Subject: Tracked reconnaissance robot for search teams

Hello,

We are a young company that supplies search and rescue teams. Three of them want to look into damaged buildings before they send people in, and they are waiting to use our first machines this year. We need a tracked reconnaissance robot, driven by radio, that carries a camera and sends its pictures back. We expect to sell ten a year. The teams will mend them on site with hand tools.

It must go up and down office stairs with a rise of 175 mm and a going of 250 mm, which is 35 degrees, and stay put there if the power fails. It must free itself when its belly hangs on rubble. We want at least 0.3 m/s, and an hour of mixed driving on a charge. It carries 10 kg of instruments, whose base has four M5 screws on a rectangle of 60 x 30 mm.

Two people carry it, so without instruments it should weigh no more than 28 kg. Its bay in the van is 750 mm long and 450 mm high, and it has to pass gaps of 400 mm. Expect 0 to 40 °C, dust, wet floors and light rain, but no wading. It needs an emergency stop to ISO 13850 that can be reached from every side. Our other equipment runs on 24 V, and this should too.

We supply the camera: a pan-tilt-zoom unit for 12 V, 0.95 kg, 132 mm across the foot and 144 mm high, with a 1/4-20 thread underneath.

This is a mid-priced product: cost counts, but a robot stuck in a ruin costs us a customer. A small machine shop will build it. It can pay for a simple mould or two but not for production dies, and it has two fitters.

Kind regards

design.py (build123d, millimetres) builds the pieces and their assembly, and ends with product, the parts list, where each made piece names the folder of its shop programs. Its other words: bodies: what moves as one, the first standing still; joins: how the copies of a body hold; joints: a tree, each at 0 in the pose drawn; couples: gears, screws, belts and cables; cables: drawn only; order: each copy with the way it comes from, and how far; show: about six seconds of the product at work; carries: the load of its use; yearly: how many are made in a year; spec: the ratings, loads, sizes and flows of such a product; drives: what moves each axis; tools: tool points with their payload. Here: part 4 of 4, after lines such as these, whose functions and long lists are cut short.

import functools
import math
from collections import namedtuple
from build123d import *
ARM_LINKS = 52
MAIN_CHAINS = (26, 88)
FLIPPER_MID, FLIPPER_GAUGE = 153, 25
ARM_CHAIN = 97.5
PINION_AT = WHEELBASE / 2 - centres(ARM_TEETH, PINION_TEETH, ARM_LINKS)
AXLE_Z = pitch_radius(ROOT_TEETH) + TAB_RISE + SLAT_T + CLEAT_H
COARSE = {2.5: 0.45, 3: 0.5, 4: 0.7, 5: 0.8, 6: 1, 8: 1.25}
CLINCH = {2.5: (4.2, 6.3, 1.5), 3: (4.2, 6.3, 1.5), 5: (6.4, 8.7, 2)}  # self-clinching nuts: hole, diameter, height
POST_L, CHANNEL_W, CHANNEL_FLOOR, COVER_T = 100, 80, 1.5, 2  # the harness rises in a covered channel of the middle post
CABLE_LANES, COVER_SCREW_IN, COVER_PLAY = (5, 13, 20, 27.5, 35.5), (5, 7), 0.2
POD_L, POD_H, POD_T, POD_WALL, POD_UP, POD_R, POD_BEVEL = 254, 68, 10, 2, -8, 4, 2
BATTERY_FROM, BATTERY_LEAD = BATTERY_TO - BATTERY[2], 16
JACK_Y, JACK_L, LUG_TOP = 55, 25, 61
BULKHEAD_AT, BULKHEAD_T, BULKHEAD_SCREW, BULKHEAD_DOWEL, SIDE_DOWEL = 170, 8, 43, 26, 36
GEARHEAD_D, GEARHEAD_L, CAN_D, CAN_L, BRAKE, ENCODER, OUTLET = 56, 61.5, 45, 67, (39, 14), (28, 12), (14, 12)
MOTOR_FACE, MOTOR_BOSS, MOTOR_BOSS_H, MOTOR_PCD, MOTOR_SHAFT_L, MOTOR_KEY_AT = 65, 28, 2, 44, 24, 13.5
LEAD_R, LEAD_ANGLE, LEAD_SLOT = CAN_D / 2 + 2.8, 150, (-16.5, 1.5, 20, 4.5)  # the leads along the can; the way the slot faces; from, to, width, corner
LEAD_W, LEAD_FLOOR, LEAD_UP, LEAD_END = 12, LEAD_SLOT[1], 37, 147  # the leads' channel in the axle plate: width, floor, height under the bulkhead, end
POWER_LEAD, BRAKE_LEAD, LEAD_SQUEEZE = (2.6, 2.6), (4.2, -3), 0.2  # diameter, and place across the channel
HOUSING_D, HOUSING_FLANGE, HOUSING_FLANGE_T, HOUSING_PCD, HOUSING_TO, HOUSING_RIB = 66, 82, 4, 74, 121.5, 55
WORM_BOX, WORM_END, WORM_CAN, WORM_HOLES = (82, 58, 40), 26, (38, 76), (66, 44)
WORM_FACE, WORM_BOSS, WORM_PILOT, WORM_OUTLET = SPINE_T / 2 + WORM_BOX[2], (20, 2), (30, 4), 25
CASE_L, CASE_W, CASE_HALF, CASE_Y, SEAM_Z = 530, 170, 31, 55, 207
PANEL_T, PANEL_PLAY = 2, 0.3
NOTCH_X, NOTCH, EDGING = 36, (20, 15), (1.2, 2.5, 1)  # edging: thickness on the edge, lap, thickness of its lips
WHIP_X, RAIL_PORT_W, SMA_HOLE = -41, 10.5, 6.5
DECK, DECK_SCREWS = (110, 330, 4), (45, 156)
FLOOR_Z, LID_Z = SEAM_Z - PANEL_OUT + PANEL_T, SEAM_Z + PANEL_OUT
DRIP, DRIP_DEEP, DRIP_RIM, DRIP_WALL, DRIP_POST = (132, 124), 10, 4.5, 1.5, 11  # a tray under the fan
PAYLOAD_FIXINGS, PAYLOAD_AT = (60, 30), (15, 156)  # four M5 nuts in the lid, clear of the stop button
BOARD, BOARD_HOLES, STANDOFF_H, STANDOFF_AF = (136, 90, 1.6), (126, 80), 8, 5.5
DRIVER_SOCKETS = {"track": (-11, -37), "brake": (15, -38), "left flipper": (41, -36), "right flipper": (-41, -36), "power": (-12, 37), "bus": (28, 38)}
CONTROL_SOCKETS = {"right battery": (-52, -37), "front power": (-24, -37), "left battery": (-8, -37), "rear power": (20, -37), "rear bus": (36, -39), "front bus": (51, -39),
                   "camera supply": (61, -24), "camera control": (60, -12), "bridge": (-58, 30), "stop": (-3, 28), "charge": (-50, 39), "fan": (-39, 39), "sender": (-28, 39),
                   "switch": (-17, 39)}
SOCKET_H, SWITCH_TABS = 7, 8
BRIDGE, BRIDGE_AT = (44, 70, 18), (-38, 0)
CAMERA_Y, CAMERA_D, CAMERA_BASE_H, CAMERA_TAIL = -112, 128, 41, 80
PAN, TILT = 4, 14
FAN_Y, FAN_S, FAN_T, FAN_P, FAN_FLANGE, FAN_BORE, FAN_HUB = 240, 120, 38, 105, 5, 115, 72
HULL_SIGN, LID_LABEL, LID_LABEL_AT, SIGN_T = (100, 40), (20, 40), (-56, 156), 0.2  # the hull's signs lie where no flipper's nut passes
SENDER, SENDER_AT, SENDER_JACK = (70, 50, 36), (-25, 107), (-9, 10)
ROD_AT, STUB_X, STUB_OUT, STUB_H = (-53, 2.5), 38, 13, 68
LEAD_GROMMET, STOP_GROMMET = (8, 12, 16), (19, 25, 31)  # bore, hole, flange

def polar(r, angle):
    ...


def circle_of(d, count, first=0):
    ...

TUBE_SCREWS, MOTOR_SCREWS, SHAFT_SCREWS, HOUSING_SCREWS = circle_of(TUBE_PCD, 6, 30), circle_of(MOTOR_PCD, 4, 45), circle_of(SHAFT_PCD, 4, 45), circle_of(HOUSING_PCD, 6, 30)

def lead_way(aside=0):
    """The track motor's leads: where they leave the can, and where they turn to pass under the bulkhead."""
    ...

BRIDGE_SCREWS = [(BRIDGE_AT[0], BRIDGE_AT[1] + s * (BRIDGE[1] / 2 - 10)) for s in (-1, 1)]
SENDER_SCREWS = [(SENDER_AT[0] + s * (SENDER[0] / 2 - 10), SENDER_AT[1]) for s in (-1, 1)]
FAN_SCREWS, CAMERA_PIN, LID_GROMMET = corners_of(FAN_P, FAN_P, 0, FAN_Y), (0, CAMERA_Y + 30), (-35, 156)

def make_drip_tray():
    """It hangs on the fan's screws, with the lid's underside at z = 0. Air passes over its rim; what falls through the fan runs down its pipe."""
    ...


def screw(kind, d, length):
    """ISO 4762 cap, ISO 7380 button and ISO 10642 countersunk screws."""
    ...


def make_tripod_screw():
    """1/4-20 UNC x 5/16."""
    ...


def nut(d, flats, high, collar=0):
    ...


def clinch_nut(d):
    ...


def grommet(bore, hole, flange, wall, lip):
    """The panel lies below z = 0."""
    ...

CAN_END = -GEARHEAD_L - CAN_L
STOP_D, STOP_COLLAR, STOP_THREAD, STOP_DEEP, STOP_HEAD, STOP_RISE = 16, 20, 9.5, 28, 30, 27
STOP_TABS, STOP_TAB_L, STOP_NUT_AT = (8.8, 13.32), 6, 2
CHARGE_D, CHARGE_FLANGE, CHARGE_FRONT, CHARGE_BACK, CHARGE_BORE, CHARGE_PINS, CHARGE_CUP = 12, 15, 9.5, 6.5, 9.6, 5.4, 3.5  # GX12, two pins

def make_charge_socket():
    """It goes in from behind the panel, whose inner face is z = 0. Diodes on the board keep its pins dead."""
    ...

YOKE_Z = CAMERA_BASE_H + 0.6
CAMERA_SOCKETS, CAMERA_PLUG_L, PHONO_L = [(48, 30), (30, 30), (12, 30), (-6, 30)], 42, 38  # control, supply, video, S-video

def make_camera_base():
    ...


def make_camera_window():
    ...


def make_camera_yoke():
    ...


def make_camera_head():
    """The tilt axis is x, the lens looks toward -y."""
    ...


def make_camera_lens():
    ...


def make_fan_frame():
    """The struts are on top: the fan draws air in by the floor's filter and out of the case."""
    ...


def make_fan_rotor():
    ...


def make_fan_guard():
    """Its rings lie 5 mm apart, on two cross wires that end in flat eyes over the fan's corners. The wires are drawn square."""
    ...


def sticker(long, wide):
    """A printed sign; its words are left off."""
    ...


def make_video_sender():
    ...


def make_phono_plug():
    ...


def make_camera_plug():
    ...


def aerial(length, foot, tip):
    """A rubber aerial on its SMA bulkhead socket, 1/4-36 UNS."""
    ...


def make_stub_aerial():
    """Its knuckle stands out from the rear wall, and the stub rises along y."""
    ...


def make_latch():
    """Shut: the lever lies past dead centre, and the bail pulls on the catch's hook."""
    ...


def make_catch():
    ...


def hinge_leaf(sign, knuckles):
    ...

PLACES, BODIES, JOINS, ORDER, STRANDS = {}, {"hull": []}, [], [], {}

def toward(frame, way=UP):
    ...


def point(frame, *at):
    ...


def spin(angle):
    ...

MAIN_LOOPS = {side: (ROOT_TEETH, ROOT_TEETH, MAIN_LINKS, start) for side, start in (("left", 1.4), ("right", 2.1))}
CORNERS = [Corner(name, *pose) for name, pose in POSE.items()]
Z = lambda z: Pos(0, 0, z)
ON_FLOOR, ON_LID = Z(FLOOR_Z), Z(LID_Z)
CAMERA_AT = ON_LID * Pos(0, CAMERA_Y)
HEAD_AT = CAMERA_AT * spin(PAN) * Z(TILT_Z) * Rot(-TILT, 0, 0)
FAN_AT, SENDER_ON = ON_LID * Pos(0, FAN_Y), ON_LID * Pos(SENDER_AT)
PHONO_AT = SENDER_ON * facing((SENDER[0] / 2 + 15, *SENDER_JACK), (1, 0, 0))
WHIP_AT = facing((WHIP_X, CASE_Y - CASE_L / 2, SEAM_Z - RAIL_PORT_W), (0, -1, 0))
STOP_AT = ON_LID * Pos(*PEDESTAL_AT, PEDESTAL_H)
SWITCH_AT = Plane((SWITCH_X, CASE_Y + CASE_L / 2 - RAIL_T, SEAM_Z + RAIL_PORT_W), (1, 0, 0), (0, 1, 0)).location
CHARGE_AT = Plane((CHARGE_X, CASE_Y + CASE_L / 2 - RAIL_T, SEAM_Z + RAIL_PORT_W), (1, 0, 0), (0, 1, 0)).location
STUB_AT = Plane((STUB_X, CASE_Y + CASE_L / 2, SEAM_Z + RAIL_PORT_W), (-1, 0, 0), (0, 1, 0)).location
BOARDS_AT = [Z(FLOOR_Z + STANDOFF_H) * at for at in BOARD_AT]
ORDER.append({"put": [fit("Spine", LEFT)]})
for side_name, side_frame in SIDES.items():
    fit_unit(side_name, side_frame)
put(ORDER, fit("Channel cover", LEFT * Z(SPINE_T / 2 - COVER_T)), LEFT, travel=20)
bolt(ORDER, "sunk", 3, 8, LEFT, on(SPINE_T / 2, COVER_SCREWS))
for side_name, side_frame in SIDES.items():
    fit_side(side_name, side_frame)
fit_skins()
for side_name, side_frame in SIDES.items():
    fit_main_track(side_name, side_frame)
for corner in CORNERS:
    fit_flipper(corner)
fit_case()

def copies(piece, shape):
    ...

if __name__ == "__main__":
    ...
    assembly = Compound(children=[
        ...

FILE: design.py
        *copies("Charge socket", make_charge_socket()),  # Charge socket
        *copies("Charge socket nut", nut(CHARGE_D, 14, 2)),  # Charge socket nut
        *copies("Clinch nut M5", clinch_nut(5)),  # Clinch nut M5
        *copies("Grommet", grommet(*LEAD_GROMMET, PANEL_T, 2)),  # Grommet
        *copies("Stop grommet", grommet(*STOP_GROMMET, PANEL_T, 2)),  # Stop grommet
        *copies("Fan frame", make_fan_frame()),  # Fan frame
        *copies("Fan rotor", make_fan_rotor()),  # Fan rotor
        *copies("Fan guard", make_fan_guard()),  # Fan guard
        *copies("Hull sign", sticker(*HULL_SIGN)),  # Hull sign
        *copies("Lid label", sticker(*LID_LABEL)),  # Lid label
        *copies("Drip tray", make_drip_tray()),  # Drip tray
        *copies("Nut M4", nut(4, 7, 3.2)),  # Nut M4
        *copies("Video sender", make_video_sender()),  # Video sender
        *copies("Phono plug", make_phono_plug()),  # Phono plug
        *copies("Camera base", make_camera_base()),  # Camera base
        *copies("Camera window", make_camera_window()),  # Camera window
        *copies("Camera yoke", make_camera_yoke()),  # Camera yoke
        *copies("Camera head", make_camera_head()),  # Camera head
        *copies("Camera lens", make_camera_lens()),  # Camera lens
        *copies("Tripod screw", make_tripod_screw()),  # Tripod screw
        *copies("Camera plug", make_camera_plug()),  # Camera plug
        *copies("Rod aerial", aerial(170, 9, 4)),  # Rod aerial
        *copies("Stub aerial", make_stub_aerial()),  # Stub aerial
        *copies("Button screw M2.5x5", screw("button", 2.5, 5)),  # Button screw M2.5x5
        *copies("Latch", make_latch()),  # Latch
        *copies("Catch", make_catch()),  # Catch
        *copies("Hinge lower leaf", hinge_leaf(-1, (-5.2, 5.2))),  # Hinge lower leaf
        *copies("Hinge upper leaf", hinge_leaf(1, (0,))),  # Hinge upper leaf
    ])

# ---------------------------------------------------------------- the product

BLUE, RUBBER, BRIGHT, BLACK, HARD_COAT = "#27347d paint", "#5c5f63 rubber", "aluminium", "#34353a plastic", "#d8cfbc anodised aluminium"
AL, HARD_AL, SHEET_AL = "aluminium 6061-T6", "aluminium 7075-T6", "aluminium 5052-H32"
DARK_STEEL = "#2c2e36 steel"  # black zinc flake
SHAFT_STEEL = "alloy steel 42CrMo4"  # bar bought quenched and tempered, about 30 HRC
MADE = {
    "Spine": (AL, BLUE), "Hull side": (AL, BLUE), "Bulkhead": (AL, BRIGHT), "Hull floor": (SHEET_AL, BLUE), "Hull top": (SHEET_AL, BLUE),
    "Chain guide": ("HDPE", "black plastic"), "Pod": (AL, BLUE), "Battery pad": ("foam", "black foam"), "Battery cradle": ("PA12", "grey plastic"),
    "Motor tube": (AL, BRIGHT), "Drum": (AL, BRIGHT), "Drum bush": ("acetal (POM)", "white plastic"), "Drum sprocket": (HARD_AL, HARD_COAT),
    "Wheel shaft": (SHAFT_STEEL, "nickel"), "Bearing housing": (AL, BLUE), "Arm sleeve": (HARD_AL, BRIGHT), "Arm sprocket": ("steel C45", "nickel"),
    "Pinion shaft": (SHAFT_STEEL, "nickel"), "Tension shoe": ("phosphor bronze", "bronze"), "Arm": (AL, BLUE),
    "Root hub": (HARD_AL, BRIGHT), "Root sprocket": (HARD_AL, HARD_COAT), "Tip hub": (AL, BRIGHT), "Tip sprocket": (HARD_AL, HARD_COAT),
    "Tip axle": (SHAFT_STEEL, "nickel"), "Flipper cleat": ("rubber NR", RUBBER), "Main cleat": ("rubber NR", RUBBER), "Pad": ("rubber NR", RUBBER),
    "Backing strip": (SHEET_AL, BRIGHT), "Slat": (HARD_AL, BRIGHT), "Deck": (AL, BLUE), "Case floor": (SHEET_AL, BRIGHT), "Case lid": (SHEET_AL, BRIGHT),
    **{f"{kind} rail": ("aluminium 6063-T6", BRIGHT) for kind in ("Side", "Notched", "Aerial", "Rear", "Switch")},
    "Corner block": ("PA12", BLACK), "Corner plate": ("stainless steel 304", "chrome"), "Driver board": ("FR4", "green"), "Control board": ("FR4", "green"),
    "Drive hub": (SHAFT_STEEL, "nickel"), "Coupling ring": ("phosphor bronze", "bronze"), "Wheel spacer": (HARD_AL, BRIGHT), "Tip spacer": (HARD_AL, BRIGHT),
    "Axle plate": (AL, BLUE), "Cheek": (AL, BLUE), "Channel cover": (SHEET_AL, BLUE), "Stop pedestal": ("PA12", "#f0c020 plastic"),
    "Air filter": ("foam", "black foam"), "Filter frame": ("PA12", "grey plastic"), "Drip tray": ("PA12", BLACK),
    "Pinion case": (AL, BRIGHT), "Clamp strip": ("mild steel S235", DARK_STEEL), "Lead cover": ("PA12", BLACK), "Drain felt": ("felt", "grey felt"),
}


def thread(d, start, end, male=False, pitch=None):
    return {"male": male, "d": d, "pitch": pitch or COARSE[d], "from": list(start), "to": list(end)}


def unit(name, material, finish, grams, threads=()):
    return {"bought": name, "material": material, "finish": finish, "grams": grams, **({"threads": list(threads)} if threads else {})}


def tab_chain(loop):
    return unit(f"roller chain 05B-1, {loop[2]} pitches with connecting link, K1 tabs with plain holes on both sides of every fourth link", "steel", "#8a7a58 steel", round(1.62 * loop[2]))


TRACK_MOTOR = "planetary gear motor 56 mm, 24 V 100 W, gearbox 100:1, 60 rpm, 11 N m, 5.5 A, with spring-applied brake 0.3 N m 24 V 6 W and encoder"
FLIPPER_MOTOR = "worm gear motor 82 x 58, 24 V 36 W, self-locking gearbox, 11 rpm, 11 N m, 1.6 A, with friction torque limiter set to 24 N m and multi-turn absolute encoder"
CAMERA = "pan-tilt-zoom camera 12 V 12 W, 18 x zoom, with its pan and tilt motors, VISCA"
FAN = "axial fan 120 x 120 x 38 with its brushless motor, 12 V 6 W, 185 m3/h"
STOP = "emergency stop button 16 mm, 30 mm head, twist release, 2 NC"
CHARGE = "GX aviation connector, 12 mm panel socket, 2 pins, 125 V, 5 A"
AERIAL_THREAD = [thread(6.34, (0, 0, 0), (0, 0, -8), True, 0.706)]
STANDARD = {"Cap": "ISO4762", "Button": "ISO7380", "Sunk": "ISO10642", "Set": "ISO4026"}
BOUGHT = {
    **{piece: {"bought": f"{STANDARD[piece.split()[0]]} {piece.split()[-1]}", "finish": "zinc steel"} for piece in PLACES if " screw M" in piece},
    "Cap screw M5x20": {"bought": "ISO4762 M5x20", "finish": DARK_STEEL},
    **{f"{name} bearing {ring} ring": {"bought": f"BEARING {size}"} for name, size in (("Wheel", 6902), ("Tip", 6800), ("Pinion", 6900)) for ring in ("outer", "inner")},
    **{f"Swing bearing {ring} ring": unit("thin section ball bearing 6809-2RS, 45 x 58 x 7", "bearing steel", "ground steel", grams) for ring, grams in (("outer", 24), ("inner", 15))},
    **{f"Main chain {side}{which}": tab_chain(loop) for side, loop in MAIN_LOOPS.items() for which in ("", " inner")},
    **{f"Flipper chain {c.name}": tab_chain(c.loop) for c in CORNERS},
    **{f"Arm chain {c.name}": unit(f"roller chain 05B-1, simplex, {ARM_LINKS} pitches, riveted endless", "steel", "steel", 75) for c in CORNERS},
    **{f"Lock nut M{d}": {"bought": f"ISO10511 M{d}"} for d in (2.5, 5)}, "Nut M4": {"bought": "ISO4032 M4"}, **{f"Clinch nut M{d}": {"bought": f"CLINCH M{d}"} for d in CLINCH},
    "Flange nut": unit("serrated flange nut M8, class 8, zinc plated, DIN 6923", "steel, class 8", "zinc steel", 7.9, [thread(8, (0, 0, 0), (0, 0, 8))]),
    "Washer M6": {"bought": "ISO7089 M6"}, "Corner screw": {"bought": "TAPPING 2.9x9.5"},
    **{piece: {"bought": f"ISO2338 {piece.split()[-1]}"} for piece in PLACES if piece.startswith("Dowel")},
    "Jack screw": unit("set screw M5 x 25, flat point, stainless, with polyamide locking patch DIN 267-28", "stainless steel", "stainless steel", 3.2, [thread(5, (0, 0, 0), (0, 0, -JACK_L), True)]),
    "Large washer M4": unit("large washer ISO 7093 M4, 4.3 x 12 x 1", "stainless steel", "stainless steel", 0.8),
    "Large washer M5": unit("large washer ISO 7093 M5, 5.3 x 15 x 1.2", "stainless steel", "stainless steel", 1.5),
    "Key 5x5x20": unit("parallel key DIN6885 A 5 x 5 x 20, steel C45", "steel C45", "bright steel", 3.7),
    "Key 4x4x25": unit("parallel key DIN6885 A 4 x 4 x 25, steel C45", "steel C45", "bright steel", 3),
    "Circlip": unit("shaft circlip DIN 471 45 x 1.75, groove 42.5 x 1.85", "spring steel", "blackened spring steel", 7.2),
    "Pinion seal": unit("shaft sealing ring G 32 x 42 x 4, one lip, NBR", "rubber NBR", "black rubber", 3.7),
    "Felt wiper": unit("wool felt sealing strip 3 x 3, 208 long, oiled", "felt", "white felt", 0.7),
    "Standoff": unit("hexagon standoff M3 x 8, female-female, 5.5 across flats, brass", "brass", "brass", 1.4, [thread(3, (0, 0, 0), (0, 0, STANDOFF_H))]),
    "Grommet": unit("rubber grommet for a 12 mm hole, 12 x 8, 2 mm panel", "rubber", "black rubber", 0.95),
    "Stop grommet": unit("rubber grommet for a 25 mm hole, 25 x 19, 2 mm panel", "rubber", "black rubber", 3),
    "Nose strip": unit("self-adhesive rubber strip 24 x 1, 136 long", "rubber EPDM", RUBBER, 3.8),
    "Notch edging": unit("rubber edge strip for 2 mm sheet, 46 long", "rubber EPDM", "black rubber", 0.5),
    "Track motor": unit(TRACK_MOTOR, "steel and zinc", "steel", 1300, [thread(5, (*p, 0), (*p, -10)) for p in MOTOR_SCREWS]),
    "Track motor shaft": unit(TRACK_MOTOR, "steel C45", "steel", 51),
    "Flipper motor": unit(FLIPPER_MOTOR, "aluminium and steel", "zinc alloy", 740), "Flipper motor shaft": unit(FLIPPER_MOTOR, "steel C45", "steel", 115),
    "Battery": unit("lithium-ion battery pack 7S, 25.2 V 5.8 Ah 20 A, with protection board and thermistor", "lithium cells in a pvc sleeve", "blue plastic", 760),
    "Radio bridge": unit("wireless network bridge 2.4 GHz, 12 V 4 W, with video encoder and serial port", "aluminium", "grey paint", 90, [thread(3, (0, y - BRIDGE_AT[1], 0), (0, y - BRIDGE_AT[1], 6)) for _, y in BRIDGE_SCREWS]),
    "Video sender": unit("video transmitter 1.2 GHz, 12 V 5 W", "aluminium", "black paint", 130, [thread(3, (x - SENDER_AT[0], 0, 0), (x - SENDER_AT[0], 0, 6)) for x, _ in SENDER_SCREWS]),
    "Phono plug": unit("phono plug, moulded on its video lead", "pvc and brass", "#f0c020 plastic", 6),
    "Camera plug": unit("round plug 8 mm, moulded on its lead", "pvc and brass", "black plastic", 9),
    "Camera base": unit(CAMERA, "abs", BLACK, 420, [thread(6.34, (0, 0, 0), (0, 0, 8), pitch=1.27), thread(4, (0, CAMERA_PIN[1] - CAMERA_Y, 0), (0, CAMERA_PIN[1] - CAMERA_Y, 7))]),
    "Camera window": unit(CAMERA, "pc", "#141210 plastic", 5), "Camera yoke": unit(CAMERA, "abs", BLACK, 220), "Camera head": unit(CAMERA, "abs", BLACK, 295),
    "Camera lens": unit(CAMERA, "glass", "#6f66a8 glass", 10),
    "Tripod screw": unit("button head screw 1/4-20 UNC x 5/16", "steel", "zinc steel", 4, [thread(6.34, (0, 0, 0), (0, 0, -8), True, 1.27)]),
    "Fan frame": unit(FAN, "pbt, glass-filled", BLACK, 180), "Fan rotor": unit(FAN, "pbt, glass-filled", "dark grey plastic", 120),
    "Fan guard": unit("wire guard for a 120 mm fan, holes 105 mm apart, gaps of 5 mm", "steel", "chrome", 35),
    "Hull sign": unit("self-adhesive sign 100 x 40, printed: press STOP before you reach near the chains", "polyester", "#f0c020 plastic", 1.1),
    "Lid label": unit("self-adhesive label 20 x 40, printed: with instruments, climb stairs rear first and come down nose first", "polyester", "white plastic", 0.2),
    "Whip aerial": unit("rubber aerial 2.4 GHz, 80 mm, on an SMA bulkhead socket", "tpe and brass", "black plastic", 14, AERIAL_THREAD),
    "Stub aerial": unit("angled rubber aerial 2.4 GHz, 68 mm, on an SMA bulkhead socket", "tpe and brass", "black plastic", 9, AERIAL_THREAD),
    "Rod aerial": unit("rod aerial 1.2 GHz, 170 mm, on an SMA bulkhead socket", "tpe and brass", "black plastic", 18, AERIAL_THREAD),
    "Aerial nut": unit("panel nut 1/4-36 UNS", "brass", "brass", 0.5, [thread(6.34, (0, 0, 0), (0, 0, 2), pitch=0.706)]),
    "Stop button": unit(STOP, "pa6", "black plastic", 5, [thread(STOP_D, (0, 0, -STOP_THREAD), (0, 0, -0.5), True, 1)]), "Stop button head": unit(STOP, "pa6", "red plastic", 6),
    "Stop button nut": unit(STOP, "pa6", "grey plastic", 1.5, [thread(STOP_D, (0, 0, -5.9), (0, 0, -STOP_NUT_AT), pitch=1)]), "Stop button contacts": unit(STOP, "pa6", "grey plastic", 5),
    "Main switch": unit("miniature lever switch, one pole, 6 A 30 V DC, bush M6 x 0.75", "nickel brass", "nickel", 5, [thread(6, (0, 0, 0), (0, 0, 8), True, 0.75)]),
    "Switch nut": unit("panel nut M6 x 0.75", "brass", "nickel", 0.5, [thread(6, (0, 0, 0), (0, 0, 2), pitch=0.75)]),
    "Charge socket": unit(CHARGE, "zinc alloy, nickel plated", "nickel", 6, [thread(CHARGE_D, (0, 0, 0), (0, 0, CHARGE_FRONT), True, 1)]),
    "Charge socket nut": unit("panel nut M12 x 1", "brass, nickel plated", "nickel", 1, [thread(CHARGE_D, (0, 0, 0), (0, 0, 2), pitch=1)]),
    "Latch": unit("case toggle latch 40 x 22 with catch, chrome steel, 200 N", "steel", "chrome", 7), "Catch": unit("case toggle latch 40 x 22 with catch, chrome steel, 200 N", "steel", "chrome", 2.5),
    **{f"Hinge {leaf} leaf": unit("case hinge 22 x 28, chrome steel", "steel", "chrome", 3) for leaf in ("lower", "upper")},
}


def hinge(name, on_body, frame, z=0, **more):
    return {"name": name, "type": "hinge", "on": on_body, "moves": name, "at": point(frame, 0, 0, z), "axis": toward(frame), **more}


def chain_couple(follows, drive, driver, follower, chain):
    return {"follows": follows, "drive": drive, "between": [follower, driver], "belt": chain}


# Each flipper turns all round. With the arms at their longest, 163, the two of one side can meet when both lie folded within 34 degrees of level, so the controller reckons with that length and keeps their tip axles 202 apart: stowed at 29 degrees, they stand up to 262 high.
# A blow on a flipper slips its torque limiter at 66 N m, with 1.4 kN in an arm chain that breaks at 4.4 kN.
JOINTS, COUPLES, DRIVES = [], [], []
for c in CORNERS:
    driven = next(d for d in CORNERS if d.side == c.side and d.end > 0)
    JOINTS += [hinge(c.wheel, "hull", c.axle, MAIN_CHAINS[1]), hinge(c.arm, "hull", c.axle, HOUSING_TO, range=[-180, 180]),
               hinge(c.tip, c.arm, c.stub_at, FLIPPER_MID), hinge(c.pinion, "hull", c.pinion_at, ARM_CHAIN)]
    COUPLES += [chain_couple(c.tip, c.wheel, *strand) for strand in zip(c.root_sprockets, c.tip_sprockets, c.chains)]
    COUPLES.append(chain_couple(c.pinion, c.arm, c.arm_sprocket, c.pinion_shaft, c.arm_chain))
    DRIVES.append({"joint": c.arm, "by": c.motor, "rated": 29, "peak": 58, "speed": 24, "brake": True})  # 11 N m x 36/13 x 0.95; the brake is the worm, which locks itself
    if c is driven:
        DRIVES.append({"joint": c.wheel, "by": c.track_motor, "rated": 11, "peak": 22, "speed": 360, "brake": True})
    else:
        COUPLES += [chain_couple(c.wheel, driven.wheel, driven.drum_sprockets[k], c.drum_sprockets[k], STRANDS[c.side][k]) for k in range(2)]
JOINTS += [hinge("pan", "hull", CAMERA_AT, YOKE_Z, range=[-170 - PAN, 170 - PAN]), hinge("tilt", "pan", HEAD_AT * Rot(0, -90, 0), range=[-30 - TILT, 90 - TILT]), hinge("fan", "hull", FAN_AT, FAN_T / 2)]
DRIVES += [{"joint": "pan", "by": ["Camera base-1", "Camera yoke-1"], "rated": 0.3, "peak": 0.5, "speed": 100},
           {"joint": "tilt", "by": ["Camera yoke-1", "Camera head-1"], "rated": 0.2, "peak": 0.3, "speed": 90},
           {"joint": "fan", "by": ["Fan frame-1", "Fan rotor-1"], "rated": 0.012, "peak": 0.02, "speed": 16800}]  # it runs whenever the main switch is on


def lead(d, finish, corners, sweep=0):
    """A cable along corner points. Each corner is rounded to 3.2 diameters, or up to sweep where the legs allow it."""
    corners = [Vector(p) for p in corners]
    ways = [(b - a).normalized() for a, b in zip(corners, corners[1:])]
    through = [(corners[0], ways[0])]
    for before, at, after, a, b in zip(corners, corners[1:], corners[2:], ways, ways[1:]):
        half = math.radians(a.get_angle(b)) / 2
        tangent = max(3.2 * d * math.tan(half), min(sweep * math.tan(half), (at - before).length / 2, (after - at).length / 2))
        middle = at + (b - a).normalized() * tangent * math.tan(half / 2)
        through += [(p, way) for p, way in ((at - a * tangent, a), (middle, (a + b).normalized()), (at + b * tangent, b)) if (p - through[-1][0]).length > 0.5]
    through.append((corners[-1], ways[-1]))
    return {"d": d, "finish": finish, "through": [["hull", [round(v, 2) for v in p], [round(v, 4) for v in way]] for p, way in through]}


def pair(d, corners, red_end, red_start=None, flat=0):
    """A red and a black wire side by side. At a plug they spread to its pins; red_end and red_start lead from its middle to the plus pin."""
    middle = lead(1.2 * d, "", corners)["through"]
    through, across, last, offsets = middle[:1], red_end.normalized(), Vector(middle[-1][2]), []
    for (_, start, _), (body, end, way) in zip(middle, middle[1:]):
        steps = math.ceil(math.dist(start, end) / TWIST_STEP) if red_start else 1
        through += [[body, Vector(start) + (Vector(end) - Vector(start)) * (k + 1) / steps, way] for k in range(steps)]
    for way in (Vector(way) for _, _, way in through[::-1]):
        across, last = across - (last + way) * (across.dot(way) / (1 + last.dot(way))), way
        offsets.insert(0, across * 0.52 * d)
    if red_start:  # between two fixed ends the pair is twisted evenly, but for a first length that lies flat
        twist = math.degrees(math.atan2(offsets[0].cross(red_start).dot(Vector(through[0][2])), offsets[0].dot(red_start)))
        legs = [(Vector(b[1]) - Vector(a[1])).length for a, b in zip(through, through[1:])]
        share = lambda k: min(sum(legs[k:]) / (sum(legs) - flat), 1)
        offsets = [red_start] + [offset.rotate(Axis((0, 0, 0), through[k][2]), twist * share(k)) for k, offset in enumerate(offsets) if k]
    offsets[-1] = red_end
    return [{"d": d, "finish": finish, "through": [[body, [round(v, 2) for v in Vector(p) + offset * side], way] for (body, p, way), offset in zip(through, offsets)]}
            for side, finish in ((1, "red plastic"), (-1, "black plastic"))]


def plus_pin(board, pitch):
    return Vector(toward(BOARDS_AT[board], (1, 0, 0))) * pitch / 2


def into(board, socket, z):
    """The last two corners of a lead: over its socket at height z, and down into it."""
    x, y, top = point(BOARDS_AT[board], *(CONTROL_SOCKETS if board == CONTROL else DRIVER_SOCKETS)[socket], BOARD[2] + SOCKET_H)
    return [(x, y, z), (x, y, top)]


def in_frame(frame, corners):
    return [point(frame, *p) for p in corners]


def coil(start, end, eighths):
    """Corners of a lead wound clockwise round the camera's foot, from its right side; start and end are radius and height."""
    corners = []
    for k in range(eighths):
        r, z = (a + (b - a) * k / (eighths - 1) for a, b in zip(start, end))
        loop = [polar(r / math.cos(math.pi / 8), -22.5 - 45 * j) for j in range(4)] + [(-r, CAMERA_TAIL - 4), (14 - r, r + 18), (r - 14, r + 18), (r, CAMERA_TAIL - 4)]
        corners.append((*loop[k % 8], z))
    return corners


FRONT, REAR, CONTROL = range(3)
LOW, HIGH, HARNESS_UP = 214, 219, 26  # the harness's two levels in the case, and its level over the flipper motors
XT30_PITCH, XH_PITCH = 5, 2.5  # plus is pin 2 of an XT30 plug, and pin 1 of a JST XH plug
TWIST_STEP, FLAT_LEAD = 60, 140
BLACK_LEAD, GREY_LEAD = "#4a4d55 rubber", "grey plastic"
OUTLET_Y, MOTOR_X, PLUG_END = PINION_AT + WORM_END - WORM_BOX[0] - 5, WORM_FACE - WORM_BOX[2] / 2, CAMERA_TAIL + CAMERA_PLUG_L
CABLES = []
for board, half, hand_of_cover in ((REAR, Z(AXLE_Z), 1), (FRONT, Z(AXLE_Z) * spin(180), -1)):
    rise = lambda lane, z: [(hand_of_cover * (CHANNEL_FLOOR - COVER_T) / 2, CABLE_LANES[lane], height) for height in (HARNESS_UP, z - AXLE_Z)]

    def from_drum(d, aside, across, lane):
        """Along the motor's can, out of the tube's slot, through the axle plate's channel, and in a bow that follows the drive unit's travel to the spine."""
        (can, turn), floor, up = lead_way(aside), LEAD_FLOOR - d / 2, LEAD_UP - aside
        return [(MOTOR_FACE + CAN_END + OUTLET[1], *can), (floor, *can), (floor, *turn), (floor, BULKHEAD_AT - 10, up), (across, 100, up), (across, CABLE_LANES[lane], HARNESS_UP)] + rise(lane, HIGH)

    side_by_side = Vector(toward(half, (0, *polar(0.52 * POWER_LEAD[0], LEAD_ANGLE + 90))))
    CABLES.extend(pair(POWER_LEAD[0], in_frame(half, from_drum(*POWER_LEAD, -45, 1)) + into(board, "track", HIGH), plus_pin(board, XT30_PITCH), side_by_side, FLAT_LEAD))
    CABLES.append(lead(BRAKE_LEAD[0], BLACK_LEAD, in_frame(half, from_drum(*BRAKE_LEAD, -37, 2)) + into(board, "brake", HIGH)))
    for hand, socket, lane in ((1, "left flipper", 4), (-1, "right flipper", 3)):
        from_worm = [(hand * MOTOR_X, OUTLET_Y, WORM_OUTLET), (hand * MOTOR_X, OUTLET_Y - 8, WORM_OUTLET), (hand * (MOTOR_X + 5), CABLE_LANES[lane], HARNESS_UP)]
        CABLES.append(lead(4, BLACK_LEAD, in_frame(half, from_worm + rise(lane, LOW)) + into(board, socket, LOW)))
    # The loop lets the pack come out of its hatch, to be unplugged and changed.
    from_pack = [(BATTERY_FROM, 0, POD_UP + BATTERY_LEAD), (44, 0, POD_UP + BATTERY_LEAD), (44, 0, 38), (52, 66, 38), (26, 66, 38), (26, CABLE_LANES[0], HARNESS_UP)]
    way, socket = ([(-20, 40, HIGH), (-20, 170, HIGH)], "left battery") if board == REAR else ([(-46, 50, HIGH), (-44, 170, HIGH)], "right battery")
    CABLES.extend(pair(3, in_frame(half, from_pack + rise(0, HIGH)) + way + into(CONTROL, socket, HIGH), plus_pin(CONTROL, XT30_PITCH)))

GROMMET_WAYS = [(LID_GROMMET[0] + x, LID_GROMMET[1] + y) for x, y in circle_of(3.8, 3, 30)]
through_lid = lambda way, over, under: [(*GROMMET_WAYS[way], LID_Z + over), (*GROMMET_WAYS[way], under)]
SENDER_BACK, BRIDGE_TOP, FRONT_WALL = SENDER_AT[1] + SENDER[1] / 2, FLOOR_Z + BRIDGE[2], CASE_Y - CASE_L / 2
into_notch = lambda x: [(x, FRONT_WALL - 14, LID_Z + 5), (x, FRONT_WALL - 14, LOW), (x, FRONT_WALL + 30, LOW)]
from_plug = lambda k, reach: [(CAMERA_SOCKETS[k][0], y, CAMERA_SOCKETS[k][1]) for y in (PLUG_END, PLUG_END + reach)]
# Leads from the lid go round by the hinges' side, so that it opens with all of them plugged in.
by_hinges = lambda x, z: [(x, LID_GROMMET[1] + 4, z), (x, 250, z)]
supply_coil = [(-x, y, z) for x, y, z in coil((77, 8), (69, 22), 26)]


def from_stop(block, s):
    """One wire of one of the stop button's two contacts."""
    x, y, tab = point(STOP_AT, block * STOP_TABS[0] / 2, s * STOP_TABS[1] / 2, 1 - STOP_DEEP - STOP_TAB_L)
    z, lane, back = HIGH + 3.2 + 0.8 * block, -78 + 0.9 * s, 254 - 0.9 * s
    pin = [Vector(p) + plus_pin(CONTROL, s * (2 + block) * XH_PITCH) for p in into(CONTROL, "stop", z)]
    return [(x, y, tab), (x, y, z), (lane, y + 30, z), (lane, back, z), (pin[0].X, back, z), *pin]

# Electrics
# Rails: two 7S packs, 21 to 29.4 V, each with its own protection, XT30 plug and 15 A fuse. They are not in parallel: the left one feeds the rear axle's motor rail, the right one the front's,
#   each through a 16 A relay and then a MOSFET that ramps the rail up in 5 ms (6 A into its capacitors). Braking current goes back into the pack.
#   The fuller pack feeds the rest through a diode, a 3 A fuse and the main switch: 12 V from two 2 A converters, and 5 V 1 A. Each driver board makes its own 5 V.
# Charging: 29.4 V 3 A at the socket on the rear wall, through a 5 A fuse and a diode to each pack.
# Stop: the main switch, one NC contact of the button and the controller's watchdog lie in series with both relay coils and both track brakes, so each of them cuts all six drives
#   and lets the brakes close. The button's other contact opens both MOSFETs. The controller reads each rail before and behind its MOSFET, and won't start if one has stuck.
#   When the driver boards fall silent the watchdog drops out too, so releasing the button starts nothing.
# Track motors (5.5 A, 11 A peak): a MOSFET bridge with gate drivers, a shunt and its amplifier on the driver board of that axle, a pair of 1.5 mm2 wires and an XT30 plug.
#   Brake (24 V 0.25 A, released by a MOSFET of that board) and encoder share a lead with a 6-way XH plug.
# Flipper motors (1.6 A, 3.2 A peak): a DRV8871 each; motor and absolute encoder share one lead with a 5-way VH plug. The worms hold without a brake.
# Driver boards: a power lead (XT30) each, and a lead with CAN and the brakes' supply, with a TVS array at the socket on each end. Camera: 12 V 1 A, VISCA on RS-232 (white lead), video to the sender's phono socket, S-video to the bridge's encoder.
# Fan 12 V 0.55 A. Video sender 12 V 0.4 A, coax to the rod aerial. Radio bridge 12 V 0.3 A and RS-232, coax to the whip and stub aerials.
CABLES += [
    *pair(3, into(CONTROL, "rear power", LOW + 4)[::-1] + into(REAR, "power", LOW + 4), plus_pin(REAR, XT30_PITCH), plus_pin(CONTROL, XT30_PITCH)),
    *pair(3, into(CONTROL, "front power", HIGH)[::-1] + [(-20, 176, HIGH), (56, 150, HIGH), (56, -110, HIGH)] + into(FRONT, "power", HIGH),
          plus_pin(FRONT, XT30_PITCH), plus_pin(CONTROL, XT30_PITCH)),
    lead(3, GREY_LEAD, into(CONTROL, "rear bus", LOW - 4)[::-1] + into(REAR, "bus", LOW - 4)),
    lead(3, GREY_LEAD, into(CONTROL, "front bus", LOW - 4)[::-1] + [(62, 170, LOW - 4), (62, -120, LOW - 4)] + into(FRONT, "bus", LOW - 4)),
    *[lead(1.6, "red plastic", from_stop(block, s)) for s in (-1, 1) for block in (-1, 1)],
    *[lead(1.6, "red plastic", [point(SWITCH_AT, s * SWITCH_TABS / 2, 0, z) for z in (-14, -21 - s)] + [(-40, 299 - s, LOW + s), (-70, 299 - s, LOW + s), (-70, 283, LOW + s)]
           + [Vector(p) + plus_pin(CONTROL, s * XH_PITCH) for p in into(CONTROL, "switch", LOW + s)]) for s in (-1, 1)],
    *[lead(1.6, finish, [point(CHARGE_AT, s * CHARGE_PINS / 2, 0, z) for z in (1 - CHARGE_BACK - CHARGE_CUP, -17.5 - s)] + [(-72, 300.5 - s, HIGH + s), (-72, 281, HIGH + s)]
           + [Vector(p) + plus_pin(CONTROL, s * XH_PITCH) for p in into(CONTROL, "charge", HIGH + s)]) for s, finish in ((-1, "red plastic"), (1, "black plastic"))],
    lead(3, GREY_LEAD, in_frame(ON_FLOOR, [(BRIDGE_AT[0] - 12, y, BRIDGE[2] / 2) for y in (BRIDGE[1] / 2, 46)]) + [(-70, 60, LOW - 4), (-70, 220, LOW - 4)] + into(CONTROL, "bridge", LOW - 4)),
    lead(2.5, BLACK_LEAD, [point(WHIP_AT, 0, 0, -8), point(WHIP_AT, 0, 0, -24), (WHIP_X, -160, LOW), (-66, -140, LOW), (-66, 10, LOW), (BRIDGE_AT[0], 10, LOW), (BRIDGE_AT[0], 10, BRIDGE_TOP)]),
    lead(2.5, BLACK_LEAD, [point(STUB_AT, 0, 0, -8), point(STUB_AT, 0, 0, -25), (30, 262, HIGH), (-74, 252, HIGH), (-74, -10, LOW + 5), (BRIDGE_AT[0], -10, LOW + 5), (BRIDGE_AT[0], -10, BRIDGE_TOP)]),
    *pair(1.3, [point(FAN_AT, *polar(FAN_S / 2 - 0.2, -112), 14)] + through_lid(0, 14, LOW + 5) + by_hinges(-77, LOW + 5) + into(CONTROL, "fan", LOW + 5), plus_pin(CONTROL, -XH_PITCH)),
    *pair(1.3, [(GROMMET_WAYS[2][0], SENDER_BACK, LID_Z + 14)] + through_lid(2, 14, LOW) + by_hinges(-77, LOW) + into(CONTROL, "sender", LOW), plus_pin(CONTROL, -XH_PITCH)),
    lead(2.5, BLACK_LEAD, [(-48, SENDER_BACK, LID_Z + 24)] + through_lid(1, 24, LOW + 3) + [(ROD_AT[0], 130, LOW + 3), (*ROD_AT, LOW + 3), (*ROD_AT, LID_Z - 8)]),
    lead(4, BLACK_LEAD, [point(PHONO_AT, 0, 0, PHONO_L), point(PHONO_AT, 0, 0, PHONO_L + 15), (76, 66, LID_Z + 3.6), (72, 10, LID_Z + 3.6), (82, -50, LID_Z + 3.6)]
         + in_frame(CAMERA_AT, coil((80, 3.6), (69, 3.6), 20) + [(-65, 40, 7.5), (-69, PLUG_END + 17.5, 7.5), (-20, PLUG_END + 17.5, 30)] + from_plug(2, 17.5)[::-1]), 90),
    lead(4, BLACK_LEAD, in_frame(CAMERA_AT, from_plug(1, 22) + [(-80, PLUG_END + 22, 18), (-80, 40, 9)] + supply_coil + [(4, -84, 20), (24, -90, 6)])
         + into_notch(NOTCH_X + 1) + [(70, -150, LOW), (70, 190, LOW)] + into(CONTROL, "camera supply", LOW), 90),
    lead(4, BLACK_LEAD, in_frame(CAMERA_AT, from_plug(3, 13) + [(-66, PLUG_END + 13, 34), (-70, 70, 28), (-82, 30, 14), (-83, -20, 8), (-66, -60, 4), (-66, -96, 4.5), (-20, -98, 5)])
         + into_notch(NOTCH_X - 5) + [(-58, -160, LOW + 6), (BRIDGE_AT[0] - 14, -24, LOW + 6), (BRIDGE_AT[0] - 14, -24, BRIDGE_TOP)], 30),
    lead(3, "white plastic", in_frame(CAMERA_AT, from_plug(0, 16) + [(60, PLUG_END + 10, 54), (64, 60, 56), (70, 16, 55), (73, 6, 36), (66, -53, 24), (48, -84, 7)])
         + into_notch(NOTCH_X + 6) + [(70, -162, LOW + 6), (70, 200, LOW + 6)] + into(CONTROL, "camera control", LOW + 6), 60),
    # The lid's stay: a cord with an eyelet under a deck screw and under a post of the drip tray
    lead(1.5, "black plastic", [(DECK_SCREWS[0] + 4, DECK_SCREWS[1], FLOOR_Z + 1), (77, DECK_SCREWS[1], FLOOR_Z + 4), (77, 85, FLOOR_Z + 4), (77, 85, HIGH),
                                (FAN_P / 2, FAN_Y - FAN_P / 2 - DRIP_POST / 2, LID_Z - PANEL_T - 1)]),
]

product = {
    "name": "Tracked reconnaissance robot with four flippers",
    "yearly": 10,
    "pieces": {**{piece: {"folder": piece.lower().replace(" ", "_"), "material": material, "finish": finish} for piece, (material, finish) in MADE.items()}, **BOUGHT},
    "bodies": BODIES,
    "joins": JOINS,
    "joints": JOINTS,
    "couples": COUPLES,
    "drives": DRIVES,
    "tools": [{"on": "Case lid-1", "at": [*PAYLOAD_AT, LID_Z], "payload_kg": 10}],
    "cables": CABLES,
    "order": ORDER,
    "show": [
        {"move": {"pan": 60, "tilt": 20, "fan": 720}, "seconds": 1},
        {"move": {"pan": -60, "tilt": -25, "front left flipper": -38, "rear left flipper": 140, "rear right flipper": -140}, "seconds": 1.8},
        {"move": {"rear left wheel": 720, "front right wheel": -720, "pan": 0, "tilt": 0}, "seconds": 2, "steady": True},
        {"move": {"front left flipper": 0, "rear left flipper": 0, "rear right flipper": 0, "front right flipper": -37}, "seconds": 1.6},
    ],
    "carries": [{"on": ["Case lid-1"], "newtons": 100}],
    "spec": {"grams": 28000, "volts": 24, "loads": [{"joint": d["joint"], "newton_metres": d["rated"]} for d in DRIVES if d["joint"].startswith("rear left")]},
}
